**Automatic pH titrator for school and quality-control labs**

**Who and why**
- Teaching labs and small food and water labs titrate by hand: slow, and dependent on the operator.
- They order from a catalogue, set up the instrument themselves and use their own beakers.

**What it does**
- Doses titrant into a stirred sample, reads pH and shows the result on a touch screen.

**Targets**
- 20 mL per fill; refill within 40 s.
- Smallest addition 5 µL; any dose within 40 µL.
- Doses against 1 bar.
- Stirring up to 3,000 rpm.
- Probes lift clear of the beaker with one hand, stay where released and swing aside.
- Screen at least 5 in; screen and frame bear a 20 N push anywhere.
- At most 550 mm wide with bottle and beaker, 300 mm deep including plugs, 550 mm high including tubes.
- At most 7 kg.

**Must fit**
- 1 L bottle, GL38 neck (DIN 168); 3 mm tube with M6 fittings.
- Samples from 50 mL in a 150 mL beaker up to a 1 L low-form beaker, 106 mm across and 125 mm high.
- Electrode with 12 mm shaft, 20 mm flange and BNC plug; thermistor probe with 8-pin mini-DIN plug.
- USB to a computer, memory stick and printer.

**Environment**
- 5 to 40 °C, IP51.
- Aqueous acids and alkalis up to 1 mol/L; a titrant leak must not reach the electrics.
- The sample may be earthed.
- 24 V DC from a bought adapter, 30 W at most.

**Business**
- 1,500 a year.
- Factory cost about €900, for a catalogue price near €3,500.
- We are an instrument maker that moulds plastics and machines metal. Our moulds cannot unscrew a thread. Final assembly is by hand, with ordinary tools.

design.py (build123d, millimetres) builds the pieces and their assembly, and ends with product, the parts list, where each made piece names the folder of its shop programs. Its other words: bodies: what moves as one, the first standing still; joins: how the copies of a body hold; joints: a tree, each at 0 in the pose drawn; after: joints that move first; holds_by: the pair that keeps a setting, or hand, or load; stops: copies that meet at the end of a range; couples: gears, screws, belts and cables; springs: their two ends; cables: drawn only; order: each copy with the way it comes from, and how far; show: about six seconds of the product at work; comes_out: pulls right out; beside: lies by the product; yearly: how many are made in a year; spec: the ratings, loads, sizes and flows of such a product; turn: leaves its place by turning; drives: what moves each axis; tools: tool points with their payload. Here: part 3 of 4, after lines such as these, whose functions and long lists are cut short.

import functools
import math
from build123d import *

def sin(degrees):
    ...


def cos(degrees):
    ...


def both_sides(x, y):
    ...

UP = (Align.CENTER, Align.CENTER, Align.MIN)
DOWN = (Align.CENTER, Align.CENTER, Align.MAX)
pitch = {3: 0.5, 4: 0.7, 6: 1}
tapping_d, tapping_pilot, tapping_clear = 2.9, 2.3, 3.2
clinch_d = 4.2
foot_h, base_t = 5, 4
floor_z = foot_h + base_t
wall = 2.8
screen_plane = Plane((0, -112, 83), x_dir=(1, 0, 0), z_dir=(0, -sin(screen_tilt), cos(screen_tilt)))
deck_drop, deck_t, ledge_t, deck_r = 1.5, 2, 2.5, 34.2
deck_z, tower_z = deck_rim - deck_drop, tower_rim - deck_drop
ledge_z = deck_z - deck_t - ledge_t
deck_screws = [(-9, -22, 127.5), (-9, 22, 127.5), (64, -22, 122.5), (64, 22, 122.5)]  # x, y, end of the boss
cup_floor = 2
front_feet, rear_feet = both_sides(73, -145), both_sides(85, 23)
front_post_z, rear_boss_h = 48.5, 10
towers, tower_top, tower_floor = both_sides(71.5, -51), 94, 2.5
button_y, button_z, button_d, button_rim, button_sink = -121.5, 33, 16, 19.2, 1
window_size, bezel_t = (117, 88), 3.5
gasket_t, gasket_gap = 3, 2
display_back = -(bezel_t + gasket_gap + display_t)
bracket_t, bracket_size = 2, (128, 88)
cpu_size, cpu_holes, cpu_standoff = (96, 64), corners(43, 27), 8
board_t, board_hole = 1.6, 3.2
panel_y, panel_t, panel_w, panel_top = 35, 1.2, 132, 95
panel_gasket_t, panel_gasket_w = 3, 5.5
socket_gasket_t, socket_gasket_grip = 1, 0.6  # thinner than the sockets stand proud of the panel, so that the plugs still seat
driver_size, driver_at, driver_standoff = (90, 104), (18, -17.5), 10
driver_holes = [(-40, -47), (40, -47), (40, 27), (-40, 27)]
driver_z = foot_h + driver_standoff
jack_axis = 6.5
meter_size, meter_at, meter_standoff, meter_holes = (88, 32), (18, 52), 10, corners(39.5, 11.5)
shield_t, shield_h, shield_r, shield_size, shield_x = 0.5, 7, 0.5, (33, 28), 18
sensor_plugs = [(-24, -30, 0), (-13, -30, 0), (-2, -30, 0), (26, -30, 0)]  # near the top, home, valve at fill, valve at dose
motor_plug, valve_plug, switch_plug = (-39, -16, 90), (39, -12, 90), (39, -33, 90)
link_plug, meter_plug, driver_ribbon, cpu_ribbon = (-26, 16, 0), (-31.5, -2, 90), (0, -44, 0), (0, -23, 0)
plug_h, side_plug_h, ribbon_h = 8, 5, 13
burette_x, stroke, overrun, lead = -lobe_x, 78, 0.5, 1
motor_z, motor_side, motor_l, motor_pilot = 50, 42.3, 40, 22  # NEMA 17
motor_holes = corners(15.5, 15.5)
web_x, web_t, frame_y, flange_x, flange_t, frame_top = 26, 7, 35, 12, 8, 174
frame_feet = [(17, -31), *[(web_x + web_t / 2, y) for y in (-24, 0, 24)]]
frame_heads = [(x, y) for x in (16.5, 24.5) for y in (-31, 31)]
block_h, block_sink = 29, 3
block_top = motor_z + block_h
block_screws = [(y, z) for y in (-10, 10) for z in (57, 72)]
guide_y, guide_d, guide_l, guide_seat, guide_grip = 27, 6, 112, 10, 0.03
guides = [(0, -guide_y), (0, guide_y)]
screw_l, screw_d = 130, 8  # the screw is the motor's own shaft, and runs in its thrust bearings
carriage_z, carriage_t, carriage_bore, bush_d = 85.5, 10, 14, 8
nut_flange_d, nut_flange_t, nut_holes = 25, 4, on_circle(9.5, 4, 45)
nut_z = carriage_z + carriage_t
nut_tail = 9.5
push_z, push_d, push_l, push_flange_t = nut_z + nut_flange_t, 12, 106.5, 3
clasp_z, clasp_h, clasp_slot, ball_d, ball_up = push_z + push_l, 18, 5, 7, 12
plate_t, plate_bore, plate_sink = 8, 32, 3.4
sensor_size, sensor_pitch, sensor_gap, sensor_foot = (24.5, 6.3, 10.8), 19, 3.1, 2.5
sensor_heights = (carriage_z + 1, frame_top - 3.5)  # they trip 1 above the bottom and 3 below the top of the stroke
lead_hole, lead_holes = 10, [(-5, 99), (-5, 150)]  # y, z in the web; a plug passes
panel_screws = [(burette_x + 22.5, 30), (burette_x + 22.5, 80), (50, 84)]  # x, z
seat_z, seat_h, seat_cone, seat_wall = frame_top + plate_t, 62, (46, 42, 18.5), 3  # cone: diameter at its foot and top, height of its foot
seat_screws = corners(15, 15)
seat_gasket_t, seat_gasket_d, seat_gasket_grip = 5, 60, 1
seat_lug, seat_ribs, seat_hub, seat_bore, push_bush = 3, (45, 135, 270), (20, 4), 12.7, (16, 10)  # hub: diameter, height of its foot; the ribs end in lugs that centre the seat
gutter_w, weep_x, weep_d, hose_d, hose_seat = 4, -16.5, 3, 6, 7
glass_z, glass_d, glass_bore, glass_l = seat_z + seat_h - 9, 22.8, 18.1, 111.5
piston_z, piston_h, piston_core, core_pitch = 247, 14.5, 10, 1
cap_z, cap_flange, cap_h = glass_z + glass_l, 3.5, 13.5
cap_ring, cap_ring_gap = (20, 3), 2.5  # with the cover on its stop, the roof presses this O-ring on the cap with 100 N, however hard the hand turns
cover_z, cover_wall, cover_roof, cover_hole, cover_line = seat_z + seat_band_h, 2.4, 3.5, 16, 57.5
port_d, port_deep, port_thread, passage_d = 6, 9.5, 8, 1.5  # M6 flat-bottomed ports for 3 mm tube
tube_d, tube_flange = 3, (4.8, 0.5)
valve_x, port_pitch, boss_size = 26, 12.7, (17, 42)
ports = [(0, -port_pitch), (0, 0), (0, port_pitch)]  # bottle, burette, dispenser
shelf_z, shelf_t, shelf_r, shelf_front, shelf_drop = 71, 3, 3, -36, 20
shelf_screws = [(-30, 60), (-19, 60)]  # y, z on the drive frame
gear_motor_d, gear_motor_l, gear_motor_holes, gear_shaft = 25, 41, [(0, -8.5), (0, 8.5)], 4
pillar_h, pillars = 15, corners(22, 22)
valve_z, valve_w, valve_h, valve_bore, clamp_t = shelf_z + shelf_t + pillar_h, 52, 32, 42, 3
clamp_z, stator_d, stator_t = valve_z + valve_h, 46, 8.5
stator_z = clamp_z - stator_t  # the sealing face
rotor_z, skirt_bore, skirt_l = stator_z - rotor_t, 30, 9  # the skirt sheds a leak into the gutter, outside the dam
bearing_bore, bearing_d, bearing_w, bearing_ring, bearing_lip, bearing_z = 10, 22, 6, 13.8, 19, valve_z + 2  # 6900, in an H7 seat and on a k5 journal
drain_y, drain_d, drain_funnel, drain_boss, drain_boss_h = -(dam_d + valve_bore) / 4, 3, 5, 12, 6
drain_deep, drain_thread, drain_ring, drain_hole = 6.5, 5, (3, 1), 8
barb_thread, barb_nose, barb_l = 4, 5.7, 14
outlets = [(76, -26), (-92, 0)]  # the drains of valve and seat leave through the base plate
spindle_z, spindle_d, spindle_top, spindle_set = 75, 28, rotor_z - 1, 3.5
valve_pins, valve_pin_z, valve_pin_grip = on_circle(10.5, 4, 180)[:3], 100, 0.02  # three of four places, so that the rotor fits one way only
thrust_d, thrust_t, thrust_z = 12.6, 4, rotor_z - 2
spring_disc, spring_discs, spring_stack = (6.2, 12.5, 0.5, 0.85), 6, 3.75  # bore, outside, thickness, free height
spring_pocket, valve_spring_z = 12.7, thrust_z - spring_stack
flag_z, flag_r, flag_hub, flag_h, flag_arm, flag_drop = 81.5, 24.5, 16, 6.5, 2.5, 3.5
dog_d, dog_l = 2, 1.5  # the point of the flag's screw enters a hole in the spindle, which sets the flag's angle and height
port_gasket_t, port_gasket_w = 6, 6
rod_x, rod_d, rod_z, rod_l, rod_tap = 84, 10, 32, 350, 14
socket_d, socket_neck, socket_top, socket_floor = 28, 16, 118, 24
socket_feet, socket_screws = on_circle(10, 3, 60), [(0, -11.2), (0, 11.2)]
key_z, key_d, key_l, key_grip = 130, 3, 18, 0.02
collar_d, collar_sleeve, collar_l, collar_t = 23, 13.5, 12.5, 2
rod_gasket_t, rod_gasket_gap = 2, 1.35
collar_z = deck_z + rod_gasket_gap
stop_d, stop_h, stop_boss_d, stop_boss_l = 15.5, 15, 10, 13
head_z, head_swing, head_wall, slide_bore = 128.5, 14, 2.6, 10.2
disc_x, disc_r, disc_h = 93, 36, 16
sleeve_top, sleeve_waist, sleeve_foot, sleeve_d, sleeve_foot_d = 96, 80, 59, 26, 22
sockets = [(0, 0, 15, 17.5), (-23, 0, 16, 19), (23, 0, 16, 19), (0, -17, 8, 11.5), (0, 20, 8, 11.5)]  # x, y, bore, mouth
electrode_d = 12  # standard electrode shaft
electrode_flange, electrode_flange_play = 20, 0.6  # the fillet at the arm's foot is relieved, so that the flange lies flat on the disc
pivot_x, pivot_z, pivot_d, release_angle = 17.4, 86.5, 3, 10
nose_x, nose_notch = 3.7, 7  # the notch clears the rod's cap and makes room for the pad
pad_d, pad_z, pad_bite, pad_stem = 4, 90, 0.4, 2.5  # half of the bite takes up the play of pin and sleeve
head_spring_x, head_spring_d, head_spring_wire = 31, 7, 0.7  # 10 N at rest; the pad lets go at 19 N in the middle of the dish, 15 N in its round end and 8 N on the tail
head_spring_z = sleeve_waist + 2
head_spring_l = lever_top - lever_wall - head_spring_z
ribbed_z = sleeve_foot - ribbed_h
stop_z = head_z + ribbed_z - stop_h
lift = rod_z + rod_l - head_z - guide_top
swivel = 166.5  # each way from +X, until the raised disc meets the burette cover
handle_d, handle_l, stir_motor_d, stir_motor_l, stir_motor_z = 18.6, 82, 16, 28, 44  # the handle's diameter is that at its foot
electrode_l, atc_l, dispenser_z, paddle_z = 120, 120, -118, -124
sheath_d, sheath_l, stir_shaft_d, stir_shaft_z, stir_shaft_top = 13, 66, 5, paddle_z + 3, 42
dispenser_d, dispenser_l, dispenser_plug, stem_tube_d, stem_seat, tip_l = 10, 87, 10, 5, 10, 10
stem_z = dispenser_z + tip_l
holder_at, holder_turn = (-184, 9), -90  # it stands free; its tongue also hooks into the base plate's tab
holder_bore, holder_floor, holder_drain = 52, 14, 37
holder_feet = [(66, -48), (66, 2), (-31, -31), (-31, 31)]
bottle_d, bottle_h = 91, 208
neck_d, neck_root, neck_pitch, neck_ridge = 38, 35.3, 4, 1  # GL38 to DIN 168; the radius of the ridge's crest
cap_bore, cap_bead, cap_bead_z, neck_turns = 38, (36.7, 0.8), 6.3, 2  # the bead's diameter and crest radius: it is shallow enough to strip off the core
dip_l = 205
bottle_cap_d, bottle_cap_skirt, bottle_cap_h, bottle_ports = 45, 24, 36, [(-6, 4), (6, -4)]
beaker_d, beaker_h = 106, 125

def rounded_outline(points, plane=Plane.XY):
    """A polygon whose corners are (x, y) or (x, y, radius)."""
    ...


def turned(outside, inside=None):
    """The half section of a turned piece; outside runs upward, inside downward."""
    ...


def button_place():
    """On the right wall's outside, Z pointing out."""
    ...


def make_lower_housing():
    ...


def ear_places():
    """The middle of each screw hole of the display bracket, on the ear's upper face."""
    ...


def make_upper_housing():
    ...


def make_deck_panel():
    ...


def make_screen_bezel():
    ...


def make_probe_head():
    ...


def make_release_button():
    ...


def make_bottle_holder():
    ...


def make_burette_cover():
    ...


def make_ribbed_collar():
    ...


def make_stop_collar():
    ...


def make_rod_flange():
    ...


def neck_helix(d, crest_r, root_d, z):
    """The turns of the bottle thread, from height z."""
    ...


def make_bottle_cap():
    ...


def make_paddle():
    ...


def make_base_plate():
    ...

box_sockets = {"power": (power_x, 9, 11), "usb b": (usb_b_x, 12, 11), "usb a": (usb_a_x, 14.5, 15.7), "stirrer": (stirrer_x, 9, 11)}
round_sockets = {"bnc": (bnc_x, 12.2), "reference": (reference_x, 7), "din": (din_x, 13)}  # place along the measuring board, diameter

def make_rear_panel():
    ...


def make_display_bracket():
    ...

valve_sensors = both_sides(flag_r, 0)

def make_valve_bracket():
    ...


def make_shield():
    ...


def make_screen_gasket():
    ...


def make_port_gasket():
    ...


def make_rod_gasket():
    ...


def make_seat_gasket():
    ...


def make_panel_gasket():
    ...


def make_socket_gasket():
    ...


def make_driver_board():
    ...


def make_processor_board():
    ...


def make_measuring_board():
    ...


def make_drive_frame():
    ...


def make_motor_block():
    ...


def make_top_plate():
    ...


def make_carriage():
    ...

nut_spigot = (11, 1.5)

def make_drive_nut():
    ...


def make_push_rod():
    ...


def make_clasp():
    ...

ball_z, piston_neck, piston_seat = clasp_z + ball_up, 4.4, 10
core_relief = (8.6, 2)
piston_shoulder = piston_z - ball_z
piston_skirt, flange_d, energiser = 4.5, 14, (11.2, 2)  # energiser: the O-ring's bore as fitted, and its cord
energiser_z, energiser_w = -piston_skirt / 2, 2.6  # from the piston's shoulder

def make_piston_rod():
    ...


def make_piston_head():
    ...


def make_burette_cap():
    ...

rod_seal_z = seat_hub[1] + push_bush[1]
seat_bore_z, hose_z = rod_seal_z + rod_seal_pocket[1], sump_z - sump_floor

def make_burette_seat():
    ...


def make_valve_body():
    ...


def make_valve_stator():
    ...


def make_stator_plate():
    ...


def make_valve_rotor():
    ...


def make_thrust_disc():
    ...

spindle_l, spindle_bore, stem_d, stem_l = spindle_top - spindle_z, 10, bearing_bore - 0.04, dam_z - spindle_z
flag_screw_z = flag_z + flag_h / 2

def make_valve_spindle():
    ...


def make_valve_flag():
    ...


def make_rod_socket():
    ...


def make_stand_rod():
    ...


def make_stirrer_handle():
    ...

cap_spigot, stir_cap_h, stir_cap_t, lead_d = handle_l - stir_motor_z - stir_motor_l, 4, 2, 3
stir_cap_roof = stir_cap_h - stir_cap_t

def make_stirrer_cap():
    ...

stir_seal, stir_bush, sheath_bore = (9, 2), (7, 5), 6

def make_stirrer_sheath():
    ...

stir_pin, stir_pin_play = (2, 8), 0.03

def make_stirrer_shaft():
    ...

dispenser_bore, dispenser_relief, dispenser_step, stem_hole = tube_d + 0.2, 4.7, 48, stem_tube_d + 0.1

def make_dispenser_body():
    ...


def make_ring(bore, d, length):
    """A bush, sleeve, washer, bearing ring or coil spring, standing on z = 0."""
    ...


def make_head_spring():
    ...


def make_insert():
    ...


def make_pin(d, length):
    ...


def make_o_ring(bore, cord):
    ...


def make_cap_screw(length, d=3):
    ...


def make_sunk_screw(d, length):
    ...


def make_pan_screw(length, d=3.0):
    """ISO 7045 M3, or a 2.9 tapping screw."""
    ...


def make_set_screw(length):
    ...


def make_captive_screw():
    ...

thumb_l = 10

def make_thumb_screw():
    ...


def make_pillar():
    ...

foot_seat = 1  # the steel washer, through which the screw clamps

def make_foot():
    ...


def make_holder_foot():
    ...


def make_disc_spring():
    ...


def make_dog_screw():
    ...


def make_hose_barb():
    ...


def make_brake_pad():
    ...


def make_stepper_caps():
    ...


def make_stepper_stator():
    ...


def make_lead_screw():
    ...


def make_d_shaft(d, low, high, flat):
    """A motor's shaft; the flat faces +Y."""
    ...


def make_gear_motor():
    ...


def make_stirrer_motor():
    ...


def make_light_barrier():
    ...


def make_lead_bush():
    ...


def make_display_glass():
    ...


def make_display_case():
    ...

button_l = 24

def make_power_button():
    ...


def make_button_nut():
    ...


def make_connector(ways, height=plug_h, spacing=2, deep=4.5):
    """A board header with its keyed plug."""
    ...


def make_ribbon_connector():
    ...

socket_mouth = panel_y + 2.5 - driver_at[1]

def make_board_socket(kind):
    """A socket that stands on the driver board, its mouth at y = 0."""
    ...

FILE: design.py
socket_reach = {"bnc": 24, "reference": 12, "din": 11.5}
socket_mouths = {"bnc": 8.3, "reference": 2, "din": 9.5}


def make_round_socket(kind):
    """A socket that stands on the back of the measuring board."""
    d, reach = round_sockets[kind][1], socket_reach[kind]
    with BuildPart() as socket:
        Cylinder(d / 2 + 1.2, 6, align=UP)
        if kind == "bnc":  # IEC 61169-8: a barrel of 9.6 with two studs, 11 across, on an insulating body that fills the panel's hole
            Cylinder(d / 2, meter_standoff + 2, align=UP)
            Cylinder(9.6 / 2, reach, align=UP)
            with Locations((0, 0, reach - 4)):
                Cylinder(1, 11, rotation=(0, 90, 0))
        else:
            Cylinder(d / 2, reach, align=UP)
        with Locations((0, 0, reach)):
            Hole(socket_mouths[kind] / 2, 8)
    return socket.part


plug_l = 30


def make_plug(pin_d, grip_d):
    with BuildPart() as plug:
        revolve(turned([(pin_d / 2, -7.5, 0.4), (pin_d / 2, 0), (grip_d / 2, 0, 0.5), (grip_d / 2, 19, 1), (3.2, 19), (2.3, plug_l)]), Axis.Z)
    return plug.part


adapter_size, adapter_at = (115, 50, 32), (-82, 135)


def make_adapter():
    with BuildPart() as adapter:
        Box(*adapter_size, align=UP)
        fillet(adapter.edges(), 4)
        with Locations(Plane.YZ.offset(adapter_size[0] / 2) * Pos(0, adapter_size[2] / 2)):
            Box(20, 9, 12, align=DOWN, mode=Mode.SUBTRACT)  # mains inlet
    return adapter.part


fitting_h, sleeve_h = 12, 32


def make_fitting(height):
    """An M6 tube nut with its ferrule; above its head it may carry a coloured sleeve."""
    with BuildPart() as fitting:
        revolve(turned([(2.4, -port_deep), (2.4, -7.5), (port_d / 2, -7), (port_d / 2, 0.5), (4.7, 0.5, 0.5), (4.7, fitting_h, 1)]), Axis.Z)
        with PolarLocations(5, 12):
            Cylinder(0.7, fitting_h, align=UP, mode=Mode.SUBTRACT)
        Cylinder(2.2, height, align=UP)
        Hole(passage_d / 2)
    return fitting.part


def make_flanged_tube(length):
    """Its flange lies on a port's floor, under the fitting."""
    with BuildPart() as flanged:
        Cylinder(tube_flange[0] / 2, tube_flange[1], align=UP)
        Cylinder(tube_d / 2, length, align=DOWN)
        Hole(passage_d / 2)
    return flanged.part


def make_dispenser_tip():
    with BuildPart() as tip:  # a silicone valve in it stays shut until the piston pushes
        revolve(turned([(1.2, -tip_l), (stem_tube_d / 2, -tip_l / 2), (stem_tube_d / 2, 0), (passage_d / 2 + 0.02, 0), (passage_d / 2 + 0.02, 5, 0.2)]), Axis.Z)
        Hole(0.4)
    return tip.part


def make_vent_plug():
    with BuildPart() as plug:
        revolve(turned([(port_d / 2, -7, 0.5), (port_d / 2, 0), (6.5, 0), (6.5, 5, 2)]), Axis.Z)
        Hole(0.75)
    return plug.part


def make_bottle():
    r, shoulder, t = bottle_d / 2, 164, 1.3
    with BuildPart() as bottle:
        revolve(rounded_outline([(0, 0), (r, 0, 7), (r, shoulder, 13), (18, shoulder + 9, 2), (18, 178), (21, 178), (21, 183), (neck_root / 2, 183), (neck_root / 2, bottle_h), (15, bottle_h),
                                 (15, shoulder + 8), (r - t, shoulder - t, 12), (r - t, t, 6), (0, t)], Plane.XZ), Axis.Z)
        for turn in neck_helix(neck_d, neck_ridge, neck_root - 0.2, bottle_h - bottle_cap_skirt + cap_bead_z + 1.4):  # it bears on the bead's upper flank
            add(turn)
    return bottle.part


def make_beaker():
    r, t = beaker_d / 2, 1.8
    with BuildPart() as beaker:
        revolve(rounded_outline([(0, 0), (r - 1.5, 0, 9), (r - 0.5, beaker_h - 5), (r + 1.5, beaker_h), (r + 1.5 - t, beaker_h), (r - 0.5 - t, beaker_h - 5), (r - 1.5 - t, t, 7.2), (0, t)], Plane.XZ), Axis.Z)
    return beaker.part


electrode_cap, electrode_plug, electrode_top = 18, 54, 70
atc_plug, atc_neck_d, atc_grip_d, atc_grip, atc_top = 14, 8, 12.6, (18, 50), 62  # grip: from, to


def make_electrode_shaft():
    with BuildPart() as shaft:
        revolve(turned([(electrode_d / 2, -electrode_l, 1), (electrode_d / 2, 0)]), Axis.Z)
        with Locations((0, 0, -electrode_l)):
            Cylinder(4.5, 8, align=UP, mode=Mode.SUBTRACT)
            Box(4, electrode_d, 8, align=UP, mode=Mode.SUBTRACT)
            with Locations((0, 0, 6)):
                Sphere(3.8)  # glass bulb inside its guard
    return shaft.part


def make_electrode_cap():
    with BuildPart() as cap:
        revolve(turned([(electrode_flange / 2, 0), (electrode_flange / 2, 2), (8, 3), (8, electrode_cap)]), Axis.Z)
    return cap.part


def make_electrode_head():
    with BuildPart() as head:
        revolve(turned([(8, electrode_cap), (8, 40, 1), (6.5, 40), (6.5, electrode_plug, 1)]), Axis.Z)
    return head.part


def make_electrode_boot():
    with BuildPart() as boot:
        revolve(turned([(4.2, electrode_plug), (2.6, electrode_top)]), Axis.Z)
    return boot.part


def make_temperature_handle():
    plug, neck, grip, (low, high) = sockets[4][2] / 2 - 0.05, atc_neck_d / 2, atc_grip_d / 2, atc_grip
    with BuildPart() as handle:  # plug, flange, slim neck, grip and the lead's boot
        revolve(rounded_outline([(0, -atc_plug), (plug, -atc_plug, 1), (plug, 0), (grip, 0), (grip, 1.5, 0.6), (neck, 1.5), (neck, low - 4, 4), (grip, low, 4), (grip, high, 2.5),
                                 (3, high), (2, atc_top), (0, atc_top)], Plane.XZ), Axis.Z)
    return handle.part


def make_temperature_stem():
    with BuildPart() as stem:
        revolve(turned([(1.6, -atc_l, 1), (1.6, -atc_plug)]), Axis.Z)
    return stem.part


# ---------------------------------------------------------------- places
X, Y, Z = Vector(1, 0, 0), Vector(0, 1, 0), Vector(0, 0, 1)


def facing(at, way, x_dir=None):
    """A place whose Z points the given way: a screw's head looks that way."""
    return Plane(at, x_dir=x_dir, z_dir=way).location


def on_board(x, y, turn=0):
    return Location((x, y, board_t), (0, 0, turn))


def spot(place, x=0.0, y=0.0, z=0.0):
    return (place * Pos(x, y, z)).position


drive, valve, stand, screen = Pos(burette_x, 0), Pos(valve_x, 0), Pos(rod_x, 0), screen_plane.location
normal, up_slope = screen_plane.z_dir, screen_plane.y_dir
head = Location((rod_x, 0, head_z), (0, 0, head_swing))
across = Vector(-sin(head_swing), cos(head_swing), 0)
stirrer, electrode, _, dispenser, thermometer = [head * Pos(disc_x + x, y, disc_h) for x, y, _, _ in sockets]
holder = Location((*holder_at, 0), (0, 0, holder_turn))
bottle = holder * Pos(0, 0, holder_floor) * Rot(0, 0, -holder_turn)
bottle_cap = bottle * Pos(0, 0, bottle_h - bottle_cap_skirt)
driver = Pos(*driver_at, driver_z)
processor = screen * Location((0, 0, display_back - cpu_standoff), (180, 0, 0))
panel_face, web_face = panel_y + panel_t, burette_x + web_x
panel = facing((0, panel_face, 0), -Y, X)
meter = panel * Pos(*meter_at, meter_standoff)
meter_back = {kind: meter * Location((x, 0, 0), (180, 0, 0)) for kind, (x, _) in round_sockets.items()}
meter_link = meter * Pos(*meter_plug[:2]) * Rot(180, 0, 0) * Rot(0, 0, meter_plug[2] - 90)
board_socket = {kind: driver * on_board(x, socket_mouth) for kind, (x, _, _) in box_sockets.items()}
plugs = {**{kind: board_socket[kind] * facing((0, 0, jack_axis), Y) for kind in ("power", "stirrer")}, **{kind: meter_back[kind] * Pos(0, 0, socket_reach[kind]) for kind in ("bnc", "din")}}
drive_barriers = [facing((web_face, 0, z), -X, Y) for z in sensor_heights]
valve_barriers = [valve * Pos(x, y, shelf_z + shelf_t) for x, y in valve_sensors]
valve_ports = [valve * Pos(x, y, deck_z) for x, y in ports]
burette_port, dispenser_port = drive * Pos(0, 0, cap_z + cap_h), dispenser * Pos(0, 0, dispenser_l)
bottle_port, vent_port = [bottle_cap * Pos(x, y, bottle_cap_h) for x, y in bottle_ports]
drain_barbs = [valve * facing((0, drain_y, valve_z - drain_boss_h), -Z), *[Pos(x, y, floor_z) for x, y in outlets]]
weep = drive * Pos(weep_x, 0, seat_z + hose_z)
dip_top, dispenser_top = [port * Pos(0, 0, -port_deep) for port in (bottle_port, dispenser_port)]
on_flange = Pos(0, 0, tube_flange[1])

if __name__ == "__main__":
    pan_6, pan_8, tapping_13 = make_pan_screw(6), make_pan_screw(8), make_pan_screw(13, tapping_d)
    barrier, short_fitting, long_fitting, thumb_screw = make_light_barrier(), make_fitting(fitting_h), make_fitting(sleeve_h), make_thumb_screw()
    assembly = Compound(children=[
        Pos(0, 0, foot_h) * make_base_plate(),  # Base plate-1
        *[Pos(x, y, foot_h) * make_foot() for x, y in front_feet + rear_feet],  # Foot
        *[facing((x, y, foot_h - foot_seat), -Z) * make_cap_screw(50) for x, y in front_feet],  # Front foot screw
        *[facing((x, y, foot_h - foot_seat), -Z) * make_cap_screw(12) for x, y in rear_feet],  # Rear foot screw
        Pos() * make_lower_housing(),  # Lower housing-1

        Pos() * make_upper_housing(),  # Upper housing-1
        Pos() * make_deck_panel(),  # Deck panel-1
        *[facing((x, y, z), -Z) * make_insert() for places, z in ((front_feet, front_post_z), (rear_feet, floor_z)) for x, y in places],  # Insert
        *[facing((x, y, tower_top - tower_floor), -Z) * tapping_13 for x, y in towers],  # Tower screw
        *[facing((x, y, z - cup_floor), -Z) * make_pan_screw(9.5, tapping_d) for x, y, z in deck_screws],  # Deck screw
        button_place() * Pos(0, 0, -button_sink) * make_power_button(),  # Power button-1
        button_place() * Pos(0, 0, -wall) * make_button_nut(),  # Power button nut-1
        screen * make_screen_bezel(),  # Screen bezel-1
        screen * Pos(0, 0, -bezel_t - (gasket_gap + gasket_t) / 2) * make_screen_gasket(),  # Screen gasket-1
        screen * Pos(0, 0, display_back) * make_display_glass(),  # Touch screen-1
        screen * Pos(0, 0, display_back) * make_display_case(),  # Display case-1
        screen * Pos(0, 0, display_back) * make_display_bracket(),  # Display bracket-1
        *[facing((x, y, z - bracket_t), -Z) * tapping_13 for x, y, z in ear_places()],  # Bracket screw
        *[processor * Pos(x, y, -cpu_standoff) * make_ring(3, clinch_d, cpu_standoff) for x, y in cpu_holes],  # Short standoff
        processor * make_processor_board(),  # Processor board-1
        *[processor * on_board(x, y) * pan_6 for x, y in cpu_holes],  # Processor screw
        *[place * make_ribbon_connector() for place in (processor * on_board(*cpu_ribbon), driver * on_board(*driver_ribbon))],  # Ribbon connector
        *[driver * Pos(x, y, -driver_standoff) * make_ring(3, clinch_d, driver_standoff) for x, y in driver_holes],  # Base standoff
        driver * make_driver_board(),  # Driver board-1
        *[driver * on_board(x, y) * pan_6 for x, y in driver_holes],  # Driver screw
        *[driver * on_board(*at) * make_connector(3) for at in sensor_plugs],  # Sensor connector
        driver * on_board(*valve_plug) * make_connector(2),  # Pair connector-1
        driver * on_board(*switch_plug) * make_connector(2, spacing=2.5, deep=5.8),  # Button connector-1
        driver * on_board(*motor_plug) * make_connector(4),  # Motor connector-1
        driver * on_board(*link_plug) * make_connector(6),  # Link connector-1
        board_socket["power"] * make_board_socket("power"),  # Power socket-1
        board_socket["usb b"] * make_board_socket("usb b"),  # USB B socket-1
        board_socket["usb a"] * make_board_socket("usb a"),  # USB A socket-1
        board_socket["stirrer"] * make_board_socket("stirrer"),  # Stirrer socket-1
        panel * make_rear_panel(),  # Rear panel-1
        panel * Pos(0, 0, 0.4 - panel_gasket_t) * make_panel_gasket(),  # Panel gasket-1
        panel * Pos(0, 0, -socket_gasket_t) * make_socket_gasket(),  # Socket gasket-1
        *[facing((x, panel_face, z), Y) * pan_8 for x, z in panel_screws[:2]],  # Panel screw
        facing((panel_screws[2][0], panel_face, panel_screws[2][1]), Y) * pan_6,  # Lug screw-1
        *[meter * Pos(x, y, -meter_standoff) * make_ring(3, clinch_d, meter_standoff) for x, y in meter_holes],  # Panel standoff
        meter * make_measuring_board(),  # Measuring board-1
        meter * on_board(shield_x, 0) * make_shield(),  # Shield-1
        *[meter * on_board(x, y) * pan_6 for x, y in meter_holes],  # Meter screw
        meter_link * make_connector(6, side_plug_h),  # Meter connector-1
        meter_back["bnc"] * make_round_socket("bnc"),  # Electrode socket-1
        meter_back["reference"] * make_round_socket("reference"),  # Reference socket-1
        meter_back["din"] * make_round_socket("din"),  # Temperature socket-1
        plugs["power"] * make_plug(5.5, 10),  # Power plug-1
        plugs["stirrer"] * make_plug(5.5, 10),  # Stirrer plug-1
        plugs["bnc"] * make_plug(socket_mouths["bnc"], 14),  # Electrode plug-1
        plugs["din"] * make_plug(socket_mouths["din"], 13),  # Temperature plug-1
        Pos(*adapter_at) * make_adapter(),  # Mains adapter-1
        drive * Pos(0, 0, floor_z) * make_drive_frame(),  # Drive frame-1
        *[drive * facing((x, y, foot_h), -Z) * make_sunk_screw(4, 12) for x, y in frame_feet],  # Frame screw
        drive * Pos(0, 0, motor_z) * make_motor_block(),  # Motor block-1
        *[facing((web_face + web_t, y, z), X) * make_sunk_screw(4, 14) for y, z in block_screws],  # Block screw
        drive * Pos(0, 0, motor_z) * make_stepper_caps(),  # Stepper caps-1
        drive * Pos(0, 0, motor_z) * make_stepper_stator(),  # Stepper stator-1
        drive * Pos(0, 0, motor_z) * make_lead_screw(),  # Lead screw-1
        *[drive * Pos(x, y, block_top - block_sink) * make_cap_screw(30) for x, y in motor_holes],  # Stepper screw
        *[drive * Pos(x, y, block_top - guide_seat) * make_pin(guide_d, guide_l) for x, y in guides],  # Guide rod
        *[drive * Pos(x, y, block_top) * make_ring(guide_d + 0.2, 10, carriage_z - overrun - block_top) for x, y in guides],  # Stop sleeve
        drive * Pos(0, 0, carriage_z) * make_carriage(),  # Carriage-1
        *[drive * Pos(x, y, carriage_z) * make_ring(guide_d + 0.05, bush_d, carriage_t) for x, y in guides],  # Guide bush
        drive * Pos(0, 0, nut_z) * make_drive_nut(),  # Drive nut-1
        drive * Pos(0, 0, push_z) * make_push_rod(),  # Push rod-1
        *[drive * Pos(x, y, push_z + push_flange_t) * make_cap_screw(14) for x, y in nut_holes],  # Push rod screw
        drive * Pos(0, 0, clasp_z) * make_clasp(),  # Clasp-1
        drive * Pos(0, 0, frame_top) * make_top_plate(),  # Top plate-1
        *[drive * Pos(x, y, seat_z - plate_sink) * make_cap_screw(12) for x, y in frame_heads],  # Top plate screw
        drive * Pos(0, 0, seat_z) * make_burette_seat(),  # Burette seat-1
        *[drive * facing((x, y, frame_top + plate_sink), -Z) * tapping_13 for x, y in seat_screws],  # Seat screw
        drive * Pos(0, 0, seat_z + seat_hub[1]) * make_ring(push_d + 0.02, *push_bush),  # Push rod bush-1
        drive * Pos(0, 0, (seat_z + tower_z - deck_t - seat_gasket_t) / 2) * make_seat_gasket(),  # Seat gasket-1
        drive * Pos(0, 0, seat_z + (rod_seal_z + seat_bore_z) / 2) * make_o_ring(push_d - 0.5, 2),  # Push rod seal-1
        *[place * barrier for place in drive_barriers + valve_barriers],  # Light barrier
        *[place * Pos(x, y, sensor_foot) * pan_6 for place in drive_barriers + valve_barriers for x, y in both_sides(sensor_pitch / 2, 0)],  # Sensor screw
        *[facing((web_face + web_t, y, z), X, Y) * make_lead_bush() for y, z in lead_holes],  # Lead bush
        drive * Pos(0, 0, ball_z) * make_piston_rod(),  # Piston rod-1
        drive * Pos(0, 0, piston_z) * make_piston_head(),  # Piston head-1
        drive * Pos(0, 0, piston_z + energiser_z) * make_o_ring(*energiser),  # Lip energiser-1
        drive * Pos(0, 0, glass_z) * make_ring(glass_bore, glass_d, glass_l),  # Burette glass-1
        drive * Pos(0, 0, cap_z) * make_burette_cap(),  # Burette cap-1
        drive * Pos(0, 0, cap_z + cap_flange + cap_ring_gap / 2) * make_o_ring(*cap_ring),  # Cap ring-1
        drive * Pos(0, 0, cover_z) * make_burette_cover(),  # Burette cover-1
        valve * Pos(0, 0, shelf_z) * make_valve_bracket(),  # Valve bracket-1
        *[facing((web_face + web_t + shelf_t, y, z), X) * make_cap_screw(8, 4) for y, z in shelf_screws],  # Valve bracket screw
        valve * Pos(0, 0, shelf_z) * make_gear_motor(),  # Valve motor-1
        valve * Pos(0, 0, shelf_z) * make_d_shaft(gear_shaft, -5.9, 12, 8),  # Valve motor shaft-1
        *[valve * Pos(x, y, shelf_z + shelf_t) * pan_6 for x, y in gear_motor_holes],  # Valve motor screw
        *[valve * Pos(x, y, shelf_z + shelf_t) * make_pillar() for x, y in pillars],  # Pillar
        *[valve * facing((x, y, shelf_z), -Z) * pan_8 for x, y in pillars],  # Pillar screw
        valve * Pos(0, 0, valve_z) * make_valve_body(),  # Valve body-1
        valve * Pos(0, 0, bearing_z) * make_ring(bearing_bore, bearing_ring, bearing_w),  # Bearing inner ring-1
        valve * Pos(0, 0, bearing_z) * make_ring(bearing_ring + 0.1, bearing_d, bearing_w),  # Bearing outer ring-1
        *[place * make_hose_barb() for place in drain_barbs],  # Drain barb
        drain_barbs[0] * Pos(0, 0, -(barb_nose + drain_deep) / 2) * make_o_ring(*drain_ring),  # Drain seal-1
        valve * Pos(0, 0, spindle_z) * make_valve_spindle(),  # Valve spindle-1
        valve * facing((0, gear_shaft / 2 - 0.5 + 3, spindle_z + spindle_set), Y) * make_set_screw(3),  # Spindle set screw-1
        *[valve * Pos(x, y, valve_pin_z) * make_pin(3, 8) for x, y in valve_pins],  # Rotor pin
        *[valve * Pos(0, 0, valve_spring_z + spring_stack * (k + 0.5) / spring_discs) * Rot(180 * k, 0, 0) * make_disc_spring() for k in range(spring_discs)],  # Disc spring
        valve * Pos(0, 0, thrust_z) * make_thrust_disc(),  # Thrust disc-1
        valve * Pos(0, 0, rotor_z) * make_valve_rotor(),  # Valve rotor-1
        valve * Pos(0, 0, flag_z) * make_valve_flag(),  # Valve flag-1
        valve * facing((-stem_d / 2, 0, flag_screw_z), -X) * make_dog_screw(),  # Flag set screw-1
        valve * Pos(0, 0, stator_z) * make_valve_stator(),  # Valve stator-1
        valve * Pos(0, 0, clamp_z) * make_stator_plate(),  # Stator plate-1
        *[valve * Pos(x, y, clamp_z + clamp_t) * make_cap_screw(40) for x, y in pillars],  # Stator screw
        valve * Pos(0, 0, (clamp_z + clamp_t + ledge_z - port_gasket_t) / 2) * make_port_gasket(),  # Port gasket-1
        *[place * short_fitting for place in (valve_ports[0], bottle_port * on_flange)],  # White fitting
        *[place * long_fitting for place in (valve_ports[1], burette_port)],  # Blue fitting
        *[place * long_fitting for place in (valve_ports[2], dispenser_port * on_flange)],  # Black fitting
        stand * Pos(0, 0, floor_z) * make_rod_socket(),  # Rod socket-1
        *[stand * facing((x, y, foot_h), -Z) * make_sunk_screw(3, 10) for x, y in socket_feet],  # Socket foot screw
        *[stand * Pos(x, y, shelf_z + shelf_t) * pan_8 for x, y in socket_screws],  # Socket top screw
        stand * facing((0, 0, socket_floor), -Z) * make_captive_screw(),  # Rod screw-1
        stand * Pos(0, 0, rod_z) * make_stand_rod(),  # Stand rod-1
        stand * Pos(0, 0, collar_z) * make_rod_flange(),  # Rod flange-1
        stand * Pos(0, 0, (deck_z + collar_z - rod_gasket_t) / 2) * make_rod_gasket(),  # Rod gasket-1
        stand * facing((0, -key_l / 2, key_z), Y) * make_pin(key_d, key_l),  # Key pin-1
        stand * Pos(0, 0, rod_z + rod_l) * thumb_screw,  # Rod cap-1
        stand * Pos(0, 0, stop_z + stop_h / 2) * make_stop_collar(),  # Stop collar-1
        stand * facing((-rod_d / 2 - thumb_l, 0, stop_z + stop_h / 2), -X) * thumb_screw,  # Thumb screw-1
        head * make_probe_head(),  # Probe head-1
        head * Pos(0, 0, ribbed_z) * make_ribbed_collar(),  # Ribbed collar-1
        head * make_release_button(),  # Release button-1
        head * facing((nose_notch, 0, pad_z), -X) * make_brake_pad(),  # Brake pad-1
        head * facing((pivot_x, -14, pivot_z), Y) * make_ring(pivot_d - 0.6, pivot_d, 28),  # Pivot pin-1
        head * Pos(head_spring_x, 0, head_spring_z) * make_head_spring(),  # Head spring-1
        stirrer * make_stirrer_handle(),  # Stirrer handle-1
        stirrer * Pos(0, 0, handle_l) * make_stirrer_cap(),  # Stirrer cap-1
        stirrer * Pos(0, 0, handle_l + stir_cap_roof - 4) * make_ring(lead_d, 5, 4),  # Lead ferrule-1
        stirrer * Pos(0, 0, -disc_h) * make_stirrer_sheath(),  # Stirrer sheath-1
        stirrer * Pos(0, 0, stir_seal[1] - disc_h - sheath_l) * make_ring(stir_shaft_d + 0.05, *stir_bush),  # Stirrer bush-1
        stirrer * Pos(0, 0, -disc_h - sheath_l) * make_ring(stir_shaft_d, *stir_seal),  # Stirrer seal-1
        stirrer * Pos(0, 0, stir_motor_z) * make_stirrer_motor(),  # Stirrer motor-1
        stirrer * Pos(0, 0, stir_motor_z) * make_d_shaft(stir_pin[0], -10, 6.9, 0),  # Stirrer motor shaft-1
        stirrer * Pos(0, 0, stir_shaft_z) * make_stirrer_shaft(),  # Stirrer shaft-1
        stirrer * Pos(0, 0, paddle_z) * make_paddle(),  # Paddle-1
        dispenser * make_dispenser_body(),  # Dispenser body-1
        dispenser * Pos(0, 0, stem_z) * make_ring(dispenser_bore, stem_tube_d, stem_seat - dispenser_plug - stem_z),  # Dispenser stem-1
        dispenser_top * make_flanged_tube(dispenser_l - port_deep - stem_z),  # Dispenser tube-1
        dispenser * Pos(0, 0, stem_z) * make_dispenser_tip(),  # Dispenser tip-1
        electrode * make_electrode_shaft(),  # Electrode shaft-1
        electrode * make_electrode_cap(),  # Electrode cap-1
        electrode * make_electrode_head(),  # Electrode head-1
        electrode * make_electrode_boot(),  # Electrode boot-1
        thermometer * make_temperature_handle(),  # Temperature probe handle-1
        thermometer * make_temperature_stem(),  # Temperature probe stem-1
        Pos(spot(stirrer).X, spot(stirrer).Y) * make_beaker(),  # Beaker-1
        holder * make_bottle_holder(),  # Bottle holder-1
        *[holder * Pos(x, y, foot_h) * make_holder_foot() for x, y in holder_feet],  # Holder foot
        bottle * make_bottle(),  # Bottle-1
        bottle_cap * make_bottle_cap(),  # Bottle cap-1
        dip_top * make_flanged_tube(dip_l),  # Dip tube-1
        vent_port * make_vent_plug(),  # Vent plug-1
    ])


# ---------------------------------------------------------------- product
def made(name, material, finish, **more):
    return {name: {"folder": name.lower().replace(" ", "_"), "material": material, "finish": finish, **more}}


def unit(bought, material, finish, grams, *threads, **more):
    return {"bought": bought, "material": material, "finish": finish, "grams": grams, **({"threads": list(threads)} if threads else {}), **more}


def thread(male, d, lead_per_turn, z0, z1, x=0.0, y=0.0):
    return {"male": male, "d": d, "pitch": lead_per_turn, "from": [x, y, z0], "to": [x, y, z1]}


def copies(name, count, first=1):
    return [f"{name}-{k}" for k in range(first, first + count)]


def put(names, way=Z, travel=30, **more):
    return {"put": [names] if isinstance(names, str) else names, "from": way, "travel": travel, **more}


def group(name, first, *steps):
    return {"group": name, "steps": [{"put": [first] if isinstance(first, str) else first}, *steps]}


def joined(names, to, how):
    return [[name, to, how] for name in ([names] if isinstance(names, str) else names)]


def cable(d, finish, *points, body="frame"):
    """Points are (place, direction) or (place, direction, body)."""
    return {"d": d, "finish": finish, "through": [[p[2] if len(p) > 2 else body, Vector(p[0]), Vector(p[1]).normalized()] for p in points]}


def plug_top(at):
    return spot(driver * on_board(*at), z=plug_h)


def over(at, z):
    return Vector(plug_top(at).X, plug_top(at).Y, z)


stepper = "lead screw stepper motor 17 x 40, M8 x 1, 130 long, PTFE-greased, preloaded thrust bearings for 300 N, 0.42 N m, 1.7 A"
gear_motor = "gear motor 25 mm, 24 V, 35 rpm, 0.35 N m, 0.5 A at standstill"
stir_motor = "DC motor 16 x 28, 24 V, 6000 rpm idle, 3 mN m at 4200 rpm, 0.3 A at standstill"
display = "5.7 inch 640 x 480 display module with capacitive touch screen, 5 V 2 W"
ph_electrode = "combination pH electrode, 12 mm shaft"
temperature_probe = "temperature probe, 30 kOhm thermistor"
power_button = "latching stainless push switch with a 16 mm barrel, 24 V 3 A"
fitting_thread = thread(True, port_d, 1, 0, -7.5)
thumb_thread = thread(True, 4, 0.7, 0, -thumb_l)
housing_plastic, white, grey, blue, black = "PC-ABS V0", "#f3eee8 plastic", "#b9b2b4 plastic", "#2f5f9f plastic", "black plastic"
a2 = {"material": "stainless steel 304", "finish": "stainless steel"}
sensor_wire, tube = 1.8, "#f2f4f0 plastic"

product = {
    "name": "Automatic pH titrator",
    "yearly": 1500,
    "pieces": {
        **made("Base plate", "mild steel S235", "dark grey paint"),
        **made("Lower housing", housing_plastic, white),
        **made("Upper housing", housing_plastic, grey),
        **made("Deck panel", housing_plastic, grey),
        **made("Screen bezel", housing_plastic, blue),
        **made("Screen gasket", "foam", "black rubber"),
        **made("Port gasket", "foam", "black rubber"),
        **made("Rod gasket", "foam", "black rubber"),
        **made("Seat gasket", "foam", "black rubber"),
        **made("Panel gasket", "foam", "black rubber"),
        **made("Socket gasket", "foam", "black rubber"),
        **made("Display bracket", "galvanised steel DX51D", "zinc steel"),
        **made("Rear panel", "galvanised steel DX51D", "zinc steel"),
        **made("Valve bracket", "galvanised steel DX51D", "zinc steel"),
        **made("Stator plate", "stainless steel 304", "stainless steel"),
        **made("Shield", "nickel silver", "nickel"),
        **made("Driver board", "FR4", "green"),
        **made("Processor board", "FR4", "green"),
        **made("Measuring board", "FR4", "green"),
        **made("Drive frame", "aluminium 6063-T6", "aluminium"),
        **made("Motor block", "aluminium 6061-T6", "aluminium"),
        **made("Top plate", "aluminium 6061-T6", "aluminium"),
        **made("Carriage", "aluminium 6061-T6", "aluminium"),
        **made("Drive nut", "acetal (POM)", "white plastic", threads=[thread(False, screw_d, lead, -nut_tail, nut_flange_t + nut_spigot[1])]),
        **made("Push rod", "stainless steel 316", "stainless steel"),
        **made("Clasp", "stainless steel 316", "stainless steel"),
        **made("Burette seat", "PVC", grey),
        **made("Piston rod", "stainless steel 316", "stainless steel", threads=[thread(True, piston_core, core_pitch, piston_shoulder + core_relief[1], piston_shoulder + piston_seat - 0.5)]),
        **made("Piston head", "PTFE", "white plastic", threads=[thread(False, piston_core, core_pitch, 0, piston_seat)]),
        **made("Burette cap", "PTFE", "white plastic"),
        **made("Burette cover", "copolyester", "#0a5cc0 clear plastic"),
        **made("Valve body", "aluminium 6061-T6", "dark grey paint"),
        **made("Valve stator", "PTFE", "white plastic"),
        **made("Valve rotor", "PTFE", "white plastic"),
        **made("Valve spindle", "stainless steel 303", "stainless steel"),
        **made("Valve flag", "aluminium 6061-T6", "aluminium"),
        **made("Thrust disc", "stainless steel 303", "stainless steel"),
        **made("Rod socket", "stainless steel 303", "stainless steel"),
        **made("Stand rod", "stainless steel 304", "stainless steel"),
        **made("Rod flange", "acetal (POM)", black),
        **made("Stop collar", "acetal (POM)", white),
        **made("Probe head", "PC-ABS", white),
        **made("Ribbed collar", "acetal (POM)", white),
        **made("Release button", "acetal (POM)", "#27446e plastic"),
        **made("Head spring", "stainless steel 304", "stainless steel"),
        **made("Stirrer handle", "ABS", black),
        **made("Stirrer cap", "ABS", black),
        **made("Stirrer sheath", "PVC", "#4a4a55 plastic"),
        **made("Stirrer shaft", "stainless steel 316", "dark grey paint"),
        **made("Paddle", "PP", white),
        **made("Dispenser body", "PVC", black),
        **made("Bottle holder", "PP", white),
        **made("Bottle cap", "PP", white, threads=[thread(False, port_d, 1, bottle_cap_h, bottle_cap_h - port_thread, x, y) for x, y in bottle_ports]),
        **{name: {"bought": standard, **(a2 if standard.startswith(("ISO", "TAPPING")) else {})} for standard, names in {
            "ISO7045 M3x6": ["Valve motor screw", "Lug screw", "Processor screw", "Driver screw", "Meter screw", "Sensor screw"], "ISO7045 M3x8": ["Panel screw", "Pillar screw", "Socket top screw"],
            "ISO4762 M3x50": ["Front foot screw"], "TAPPING 2.9x9.5": ["Deck screw"], "TAPPING 2.9x13": ["Tower screw", "Bracket screw", "Seat screw"],
            "ISO4762 M3x12": ["Top plate screw", "Rear foot screw"], "ISO4762 M3x14": ["Push rod screw"], "ISO4762 M3x30": ["Stepper screw"], "ISO4762 M3x40": ["Stator screw"], "ISO4762 M4x8": ["Valve bracket screw"],
            "ISO10642 M3x10": ["Socket foot screw"], "ISO10642 M4x12": ["Frame screw"], "ISO10642 M4x14": ["Block screw"], "ISO4026 M3x3": ["Spindle set screw"],
            "ISO2338 3x8": ["Rotor pin"], "ISO2338 3x18": ["Key pin"], "INSERT M3x6": ["Insert"],
            "STANDOFF M3x8": ["Short standoff"], "STANDOFF M3x10": ["Base standoff", "Panel standoff"], "BEARING 6900": ["Bearing inner ring", "Bearing outer ring"]}.items() for name in names},
        "Foot": unit("rubber foot 13 x 5 with a steel washer, screw hole M3", "rubber", "black rubber", 1),
        "Holder foot": unit("push-in rubber foot 11 x 5, ribbed stem 7.4 for a 7 mm hole", "rubber", "black rubber", 0.8),
        "Power button": unit(power_button, "stainless steel 304", "stainless steel", 14, thread(True, button_d, 1, 0, -14)),
        "Power button nut": unit(power_button, "brass", "nickel", 2, thread(False, button_d, 1, 0, -3)),
        "Touch screen": unit(display, "glass", "#d3cdf2 plastic", 64),
        "Display case": unit(display, "steel", "zinc steel", 160),
        "Ribbon connector": unit("box header 2 x 13, 2.54 mm, with its keyed ribbon plug", "PBT", black, 5),
        "Sensor connector": unit("JST PH header, 3 ways, with its keyed plug", "PA66", "white plastic", 0.4),
        "Pair connector": unit("JST PH header, 2 ways, 2 A, with its keyed plug", "PA66", "white plastic", 0.3),
        "Button connector": unit("JST XH header, 2 ways, 3 A, with its keyed plug", "PA66", "white plastic", 0.6),
        "Motor connector": unit("JST PH header, 4 ways, 2 A, with its keyed plug", "PA66", "white plastic", 0.5),
        "Link connector": unit("JST PH header, 6 ways, with its keyed plug", "PA66", "white plastic", 0.7),
        "Meter connector": unit("JST PH side-entry header, 6 ways, with its keyed plug", "PA66", "white plastic", 0.7),
        "Power socket": unit("DC board socket 5.5 x 2.1, 24 V 2.5 A", "PBT", black, 2),
        "Stirrer socket": unit("DC board socket 5.5 x 2.5, 24 V 5 A", "PBT", black, 2),
        "USB B socket": unit("USB B board socket", "brass", "nickel", 4),
        "USB A socket": unit("USB A board socket, two stacked", "brass", "nickel", 6),
        "Electrode socket": unit("BNC board socket, PTFE insulated, with an insulating body of 12.2", "brass", "nickel", 9),
        "Reference socket": unit("2 mm pin-tip board socket", "PA66", black, 1),
        "Temperature socket": unit("mini-DIN board socket, 8 pins", "PBT", black, 4),
        "Power plug": unit("DC plug 5.5 x 2.1, moulded on its lead", "PVC", black, 5),
        "Stirrer plug": unit("DC plug 5.5 x 2.5, moulded on its lead", "PVC", black, 5),
        "Electrode plug": unit("BNC plug, on its lead", "brass", "nickel", 12),
        "Temperature plug": unit("mini-DIN plug, 8 pins, moulded on its lead", "PVC", black, 7),
        "Mains adapter": unit("desktop power supply adapter 100 to 240 V, 24 V 2.5 A", "PC", black, 300),
        "Stepper caps": unit(stepper, "die-cast aluminium", "aluminium", 53, *[thread(False, 3, 0.5, 0, -4.5, x, y) for x, y in motor_holes]),
        "Stepper stator": unit(stepper, "laminated steel", "black paint", 223),
        "Lead screw": unit(stepper, "stainless steel 303", "stainless steel", 48, thread(True, screw_d, lead, 3, screw_l)),
        "Valve motor": unit(gear_motor, "steel", "zinc steel", 85, *[thread(False, 3, 0.5, 0, -4, x, y) for x, y in gear_motor_holes]),
        "Valve motor shaft": unit(gear_motor, "steel", "steel", 2),
        "Stirrer motor": unit(stir_motor, "steel", "nickel", 22),
        "Stirrer motor shaft": unit(stir_motor, "steel", "steel", 0.4),
        "Disc spring": unit("disc spring DIN 2093 B, 12.5 x 6.2 x 0.5, 293 N", "stainless spring steel 301", "stainless steel", 0.36, flexible=True),
        "Flag set screw": unit("dog-point set screw ISO 4028 M3 x 5", "stainless steel 304", "stainless steel", 0.2, thread(True, 3, 0.5, 5 - dog_l, 0)),
        "Drain barb": unit("hose barb fitting M6 with a flat sealing nose, hose 4 mm, straight", "PP", "white plastic", 0.4, thread(True, port_d, 1, 0, -barb_thread)),
        "Brake pad": unit("push-in rubber buffer 4 x 2.4, 90 Shore A, barbed stem for a 2.5 mm hole", "rubber NBR", "black rubber", 0.1),
        "Guide rod": unit("hardened and ground shaft 6 h6 x 112", "hardened shaft steel", "ground steel", 25),
        "Stop sleeve": unit("nylon spacer sleeve 6.2 x 10 x 6", "PA6", "white plastic", 0.3),
        "Guide bush": unit("wrapped composite bush 6 x 8 x 10", "steel with bronze and PTFE lining", "bronze", 1.7),
        "Push rod bush": unit("polymer plain bush 12 x 16 x 10", "acetal (POM)", "#c9bd8a plastic", 1.2),
        "Stirrer bush": unit("polymer plain bush 5 x 7 x 5", "PTFE", "#c9bd8a plastic", 0.2),
        "Stirrer seal": unit("shaft seal 5 x 9 x 2, FKM", "rubber FKM", "black rubber", 0.2),
        "Cap ring": unit("O-ring 20 x 3, EPDM, 70 Shore A", "rubber EPDM", "black rubber", 0.6),
        "Drain seal": unit("O-ring 3 x 1, EPDM", "rubber EPDM", "black rubber", 0.01),
        "Push rod seal": unit("O-ring 11.5 x 2, EPDM", "rubber EPDM", "black rubber", 0.2),
        "Lip energiser": unit("O-ring 11 x 2, EPDM, 90 Shore A", "rubber EPDM", "black rubber", 0.15),
        "Burette glass": unit("precision-bore borosilicate glass tube 22.8 x 18.1 x 111.5, ends lapped square", "glass", "clear", 38),
        "Light barrier": unit("slotted light barrier, 3 mm gap, 5 V, with leads", "PC", black, 1.5),
        "Lead bush": unit("split snap bushing for a 10 mm hole in a 7 mm wall", "PA66", black, 0.3),
        "Lead ferrule": unit("crimp ring 3 x 5 x 4, a grip on the lead", "brass", "brass", 0.4),
        "Pillar": unit("brass hexagon spacer M3 x 15, tapped through", "brass", "brass", 2.6, thread(False, 3, 0.5, 0, pillar_h / 2), thread(False, 3, 0.5, pillar_h, pillar_h / 2)),
        "White fitting": unit("tube fitting M6 for 3 mm tube", "PP", white, 0.9, fitting_thread),
        "Blue fitting": unit("tube fitting M6 for 3 mm tube, with a blue sleeve", "PP", "#1c4fb0 plastic", 1.1, fitting_thread),
        "Black fitting": unit("tube fitting M6 for 3 mm tube, with a black sleeve", "PP", black, 1.1, fitting_thread),
        "Vent plug": unit("vent plug M6 with a PTFE membrane", "PP", white, 0.7, thread(True, port_d, 1, 0, -7)),
        "Rod screw": unit("captive pan head screw M4 x 20, T20", "stainless steel 304", "stainless steel", 2.5, thread(True, 4, 0.7, -10, -20)),
        "Pivot pin": unit("slotted spring pin ISO 13337 3 x 28, light duty, 3.3 before fitting", "stainless spring steel 301", "stainless steel", 0.55),
        "Rod cap": unit("knurled screw M4 x 10, plastic head 13", "stainless steel 304", black, 2, thumb_thread),
        "Thumb screw": unit("knurled screw M4 x 10, plastic head 13", "stainless steel 304", black, 2, thumb_thread),
        "Dispenser stem": unit("clear rigid PVC tube 5 x 3.2 x 108", "PVC", "clear", 1.8),
        "Dispenser tube": unit("FEP tube 3 x 1.5 x 186, flanged at one end", "FEP", tube, 2.1),
        "Dispenser tip": unit("anti-diffusion burette tip for a 1.5 mm bore, opens at 0.2 bar", "PP", white, 0.2),
        "Dip tube": unit("FEP tube 3 x 1.5 x 205, flanged at one end", "FEP", tube, 2.3),
        "Electrode shaft": unit(ph_electrode, "glass", "#8d8b96 plastic", 18),
        "Electrode cap": unit(ph_electrode, "PP", black, 4),
        "Electrode head": unit(ph_electrode, "PP", "#a58c8c plastic", 8),
        "Electrode boot": unit(ph_electrode, "PVC", black, 1),
        "Temperature probe handle": unit(temperature_probe, "PP", black, 10),
        "Temperature probe stem": unit(temperature_probe, "stainless steel 316", "stainless steel", 5),
        "Bottle": unit("narrow-mouth bottle 1 L, GL38", "HDPE", "#e4e7e4 plastic", 85),
        "Beaker": unit("beaker 1 L, low form", "glass", "clear", 190, prop=True),
    },
    "bodies": {
        "frame": ["Base plate-1"],
        "screw": ["Lead screw-1"],
        "piston": ["Carriage-1", *copies("Guide bush", 2), "Drive nut-1", "Push rod-1", *copies("Push rod screw", 4), "Clasp-1", "Piston rod-1", "Piston head-1", "Lip energiser-1"],
        "rotor": ["Valve spindle-1", "Valve motor shaft-1", "Spindle set screw-1", "Bearing inner ring-1", *copies("Rotor pin", 3), *copies("Disc spring", spring_discs), "Thrust disc-1", "Valve rotor-1", "Valve flag-1", "Flag set screw-1"],
        "head": ["Probe head-1", "Ribbed collar-1", "Pivot pin-1", "Head spring-1", "Stirrer handle-1", "Stirrer cap-1", "Lead ferrule-1", "Stirrer sheath-1", "Stirrer bush-1", "Stirrer seal-1", "Stirrer motor-1", "Dispenser body-1",
                 "Dispenser stem-1", "Dispenser tube-1", "Dispenser tip-1", "Black fitting-2", "Electrode shaft-1", "Electrode cap-1", "Electrode head-1", "Electrode boot-1", "Temperature probe handle-1", "Temperature probe stem-1"],
        "button": ["Release button-1", "Brake pad-1"],
        "collar": ["Stop collar-1"],
        "knob": ["Thumb screw-1"],
        "paddle": ["Stirrer shaft-1", "Stirrer motor shaft-1", "Paddle-1"],
    },
    "joins": [
        *joined(copies("Insert", 2), "Upper housing-1", "press"), *joined(copies("Insert", 2, 3), "Lower housing-1", "press"),
        *joined(copies("Short standoff", 4), "Display bracket-1", "press"), *joined(copies("Base standoff", 4), "Base plate-1", "press"), *joined(copies("Panel standoff", 4), "Rear panel-1", "press"),
        # Each connector is one piece with its plug; only the header is soldered, and the plug comes off
        *joined("Ribbon connector-1", "Processor board-1", "solder"),
        *joined(driver_parts := ["Ribbon connector-2", *copies("Sensor connector", 4), "Pair connector-1", "Button connector-1", "Motor connector-1", "Link connector-1", "Power socket-1", "USB B socket-1", "USB A socket-1", "Stirrer socket-1"], "Driver board-1", "solder"),
        *joined(meter_parts := ["Meter connector-1", "Electrode socket-1", "Reference socket-1", "Temperature socket-1"], "Measuring board-1", "solder"),
        ["Shield-1", "Measuring board-1", "solder"],
        # Contact springs hold the plugs, and a bayonet the electrode's
        *[[f"{name} plug-1", f"{name} socket-1", "press"] for name in ("Power", "Stirrer", "Electrode", "Temperature")],
        *joined(copies("Lead bush", 2), "Drive frame-1", "snap"), ["Brake pad-1", "Release button-1", "snap"], ["Ribbed collar-1", "Probe head-1", "snap"],
        # Bushes and the shaft seal are sold oversize for their nominal seats, and drawn at their nominal size
        *joined(copies("Guide rod", 2), "Motor block-1", "press"), *joined(copies("Guide bush", 2), "Carriage-1", "press"),
        ["Push rod bush-1", "Burette seat-1", "press"], ["Clasp-1", "Push rod-1", "press"],
        ["Bearing inner ring-1", "Valve spindle-1", "press"], *joined(copies("Rotor pin", 3), "Valve spindle-1", "press"),
        ["Key pin-1", "Stand rod-1", "press"], ["Pivot pin-1", "Probe head-1", "press"],
        *joined(["Stirrer motor-1", "Stirrer cap-1", "Stirrer sheath-1"], "Stirrer handle-1", "glue"), *joined(["Stirrer bush-1", "Stirrer seal-1"], "Stirrer sheath-1", "press"),
        ["Stirrer motor shaft-1", "Stirrer shaft-1", "glue"], ["Paddle-1", "Stirrer shaft-1", "press"], ["Dispenser stem-1", "Dispenser body-1", "glue"], ["Dispenser tip-1", "Dispenser tube-1", "press"],
        *joined(["Stirrer handle-1", "Dispenser body-1", "Electrode cap-1", "Temperature probe handle-1"], "Probe head-1", "rests"),
        *joined(copies("Holder foot", 4), "Bottle holder-1", "press"), ["Bottle-1", "Bottle holder-1", "rests"],
        ["Screen bezel-1", "Upper housing-1", "glue"], ["Panel gasket-1", "Rear panel-1", "glue"], ["Socket gasket-1", "Rear panel-1", "glue"], ["Deck panel-1", "Upper housing-1", "glue"],
        # Thread locker holds the set screws and the screws of drive and valve; it isn't listed
        # The deck panel is bonded to its ledge and the rod flange is sealed on the rod; adhesive and sealant aren't drawn
    ],

    "joints": [
        {"name": "piston", "type": "slide", "on": "frame", "moves": "piston", "at": spot(drive, z=nut_z), "axis": Z, "range": [-overrun, stroke + overrun]},
        {"name": "lead screw", "type": "hinge", "on": "frame", "moves": "screw", "at": spot(drive, z=motor_z), "axis": Z},
        # At 0 the burette is open to the dispenser, at 180 to the bottle; the light barriers end the travel
        {"name": "valve", "type": "hinge", "on": "frame", "moves": "rotor", "at": spot(valve, z=bearing_z + bearing_w / 2), "axis": Z, "range": [0, 180]},
        # The head's travel counts from the stop collar as it is set; it follows the collar down, and swivels once its probes clear the beaker
        {"name": "head", "type": "turn-slide", "on": "frame", "moves": "head", "at": spot(head, z=sleeve_foot), "axis": Z, "range": {"slide": [0, lift], "turn": [-swivel - head_swing, swivel - head_swing]},
         "after": {"release": release_angle, "head.slide": lift}, "holds_by": ["Brake pad-1", "Stand rod-1"]},
        {"name": "stop collar", "type": "slide", "on": "frame", "moves": "collar", "at": spot(stand, z=stop_z + stop_h / 2), "axis": Z, "range": [collar_z + collar_t - stop_z, lift],
         "after": {"thumb screw": 360, "release": release_angle, "head.slide": lift}, "holds_by": ["Thumb screw-1", "Stand rod-1"]},
        {"name": "thumb screw", "type": "screw", "on": "collar", "moves": "knob", "at": spot(stand, -stop_boss_l, 0, stop_z + stop_h / 2), "axis": -X, "pitch": pitch[4], "range": [0, 12 * 360], "comes_out": True},
        {"name": "release", "type": "hinge", "on": "head", "moves": "button", "at": spot(head, pivot_x, 0, pivot_z), "axis": across, "range": [0, release_angle]},
        {"name": "stirrer", "type": "hinge", "on": "head", "moves": "paddle", "at": spot(stirrer), "axis": Z},
    ],
    "stops": [
        {"joint": "piston", "at": -overrun, "between": ["Carriage-1", "Stop sleeve-1"]},
        {"joint": "piston", "at": stroke + overrun, "between": ["Carriage-1", "Top plate-1"]},
        {"joint": "head.slide", "at": 0, "between": ["Ribbed collar-1", "Stop collar-1"]},
        {"joint": "head.slide", "at": lift, "between": ["Probe head-1", "Rod cap-1"]},
        {"joint": "stop collar", "at": collar_z + collar_t - stop_z, "between": ["Stop collar-1", "Rod flange-1"]},
        {"joint": "stop collar", "at": lift, "between": ["Stop collar-1", "Ribbed collar-1"]},
        {"joint": "thumb screw", "at": 0, "between": ["Thumb screw-1", "Stand rod-1"]},
        {"joint": "release", "at": 0, "between": ["Brake pad-1", "Stand rod-1"]},
        {"joint": "release", "at": release_angle, "between": ["Release button-1", "Probe head-1"]},
    ],
    "couples": [{"follows": "lead screw", "drive": "piston", "ratio": -360 / lead, "between": ["Lead screw-1", "Drive nut-1"]}],
    "springs": [{"copy": "Head spring-1", "from": ["head", spot(head, head_spring_x, 0, head_spring_z)], "to": ["button", spot(head, head_spring_x, 0, head_spring_z + head_spring_l)]}],
    "drives": [
        {"joint": "piston", "by": ["Stepper caps-1", "Lead screw-1"], "rated": 140, "peak": 280, "speed": 2.6},
        {"joint": "valve", "by": ["Valve motor-1", "Valve motor shaft-1"], "rated": 0.35, "peak": 0.55, "speed": 180},
        {"joint": "stirrer", "by": ["Stirrer motor-1", "Stirrer motor shaft-1"], "rated": 0.003, "peak": 0.005, "speed": 3700 * 6},
    ],
    "tools": [{"on": "Piston head-1", "at": spot(drive, z=piston_z + piston_h), "payload_kg": 0.02}, {"on": "Dispenser tip-1", "at": spot(dispenser, z=dispenser_z), "payload_kg": 0.02}],
    # Rails: 24 V 2.5 A from the adapter, through the power socket, the 2 A fuse and the power button, which cuts all drives;
    #        5 V 2 A from the driver board's converter; 3.3 V from a regulator on the processor board; on the measuring board, from 24 V: 5 V for the near side of the four optocouplers, isolated 9 V and from that a regulated 5 V.
    #        Plated mounting holes bond base plate, rear panel and drive frame to the supply's ground; the shield is on the isolated ground.
    # Stepper: TMC2226 on the driver board, four-core lead to the motor connector. Its 470 mOhm shunts cap a phase at 0.47 A, which is 0.116 N m,
    #          so that a blocked line stalls the piston at 281 N or 1.1 MPa at most; the driver's DIAG output then stops the dose, and the piston is homed anew.
    # Valve motor: a DRV8871 limited to 0.35 A, switched off if no light barrier answers in 2 s; twin lead to the pair connector.
    # Stirrer: a DRV8871 limited to 0.15 A, which is 1.8 W at standstill; its own lead and plug.
    # USB: a diode array at each of the three ports takes a static discharge off its data pair.
    # Four light barriers: 5 V and one input each, three-core leads to the sensor connectors.
    # Processor board: 26-way ribbon to the driver board; its watchdog disables the drivers. Display and touch panel: a flat cable each.
    # The button is plugged in before the upper housing goes on. The ribbon lies in folds inside the lower housing, so that the upper one can be laid in front.
    # Electrode and temperature probe: their own leads to the measuring board, which a six-way flat lead links to the driver board.
    "cables": [
        cable(3, tube, (spot(bottle_port * on_flange, z=fitting_h), Z), ((-152, 14, 355), (0.6, 0, 0.8)), ((-72, 14, 398), X), ((12, -8, 345), (0.5, -0.1, -0.86)), ((31, -14, 260), -Z), (spot(valve_ports[0], z=fitting_h), -Z)),
        cable(3, tube, (spot(burette_port, z=sleeve_h), Z), ((-26, 0, 423), X), ((33, 0, 355), (0.35, 0, -0.94)), ((43, 0, 285), -Z), (spot(valve_ports[1], z=sleeve_h), -Z)),
        cable(3, tube, (spot(valve_ports[2], z=sleeve_h), Z), ((3, 24, 232), (-0.36, 0.1, 0.93)), ((-17, 30, 312), Z), ((33, 28, 353), (1, -0.05, 0.15)), ((120, 18, 355), (1, -0.1, -0.2)), (spot(dispenser_port * on_flange, z=sleeve_h), -Z, "head")),
        cable(hose_d, tube, (spot(drain_barbs[0], z=barb_l), -Z), ((39, -20, 50), (1, -0.17, -0.4)), ((62, -24, 43), (1, -0.17, -0.45)), (spot(drain_barbs[1], z=barb_l), -Z)),
        cable(hose_d, tube, (spot(weep), -Z), (spot(weep, z=-hose_seat), -Z), ((burette_x - 20, 0, frame_top), (-0.3, 0, -1)), ((*outlets[1], 135), -Z), (spot(drain_barbs[2], z=barb_l), -Z)),
        cable(lead_d, "black rubber", (spot(stirrer, z=stir_motor_z + stir_motor_l + 3), Z, "head"), (spot(stirrer, z=handle_l + stir_cap_h), Z, "head"), ((204, 31, 246), (1, 0.2, -0.1), "head"), ((295, 62, 135), (0.1, 0.3, -1)), ((247, 105, 36), (-1, 0.3, -0.5)), ((95, 125, 22), -X), (spot(plugs["stirrer"], z=plug_l), -Y)),
        cable(lead_d, "black rubber", (spot(electrode, z=electrode_top), Z, "head"), ((143, 33, 228), (-0.45, 0.9, 0), "head"), ((130, 80, 160), (0, 0.3, -1)), ((124, 150, 30), (0, 0.8, -0.6)), ((88, 205, 3), -X), ((45, 150, 38), (0, -1, 0.5)), (spot(plugs["bnc"], z=plug_l), -Y)),
        cable(lead_d, "black rubber", (spot(thermometer, z=atc_top), Z, "head"), ((162, 59, 224), (-0.45, 0.9, 0), "head"), ((145, 110, 150), (0, 0.3, -1)), ((138, 170, 28), (0, 0.8, -0.6)), ((75, 225, 3), -X), ((10, 150, 38), (0, -1, 0.4)), (spot(plugs["din"], z=plug_l), -Y)),
        cable(3.5, "black rubber", ((adapter_at[0] - adapter_size[0] / 2, adapter_at[1], adapter_size[2] / 2), -X), ((-160, 120, 38), (0, -0.6, 0.8)), ((-120, 98, 70), X), ((-48, 96, 32), (1, 0, -0.3)), (spot(plugs["power"], z=plug_l), -Y)),
        cable(3, "red plastic", ((burette_x, -motor_side / 2, motor_z - motor_l + 5.5), -Y), ((-52, -46, 30), (0.6, -0.2, 0.7)), ((-33, -42, 44), (1, 0.4, 0)), (plug_top(motor_plug), -Z)),
        cable(2.4, "red plastic", ((valve_x + 9, 0, shelf_z - gear_motor_l - 2.5), (1, -0.4, 0)), ((50, -12, 38), (0.3, -0.5, 0.8)), (plug_top(valve_plug), -Z)),
        *[cable(1.4, colour, (spot(button_place(), 3 * s, 0, -button_sink - button_l - 4), -X), ((44 - 2 * s, -104, 31), Y), ((54 + s, -80, 34), (0.3, 1, 0.3)), ((57 + s, -62, 42), Y), (plug_top(switch_plug) + s * Y, -Z)) for s, colour in ((-1, "red plastic"), (1, black))],
        cable(sensor_wire, "grey plastic", ((web_face - 7, lead_holes[1][0], sensor_heights[1] - sensor_size[1] / 2), -Z), ((web_face, *lead_holes[1]), X), ((web_face + web_t + 1, *lead_holes[1]), X), ((-20, -10, 135), (0, -0.3, -1)),
              ((-19, -30, 100), (0, -0.5, -1)), (over(sensor_plugs[0], 60), -Z), (plug_top(sensor_plugs[0]), -Z)),
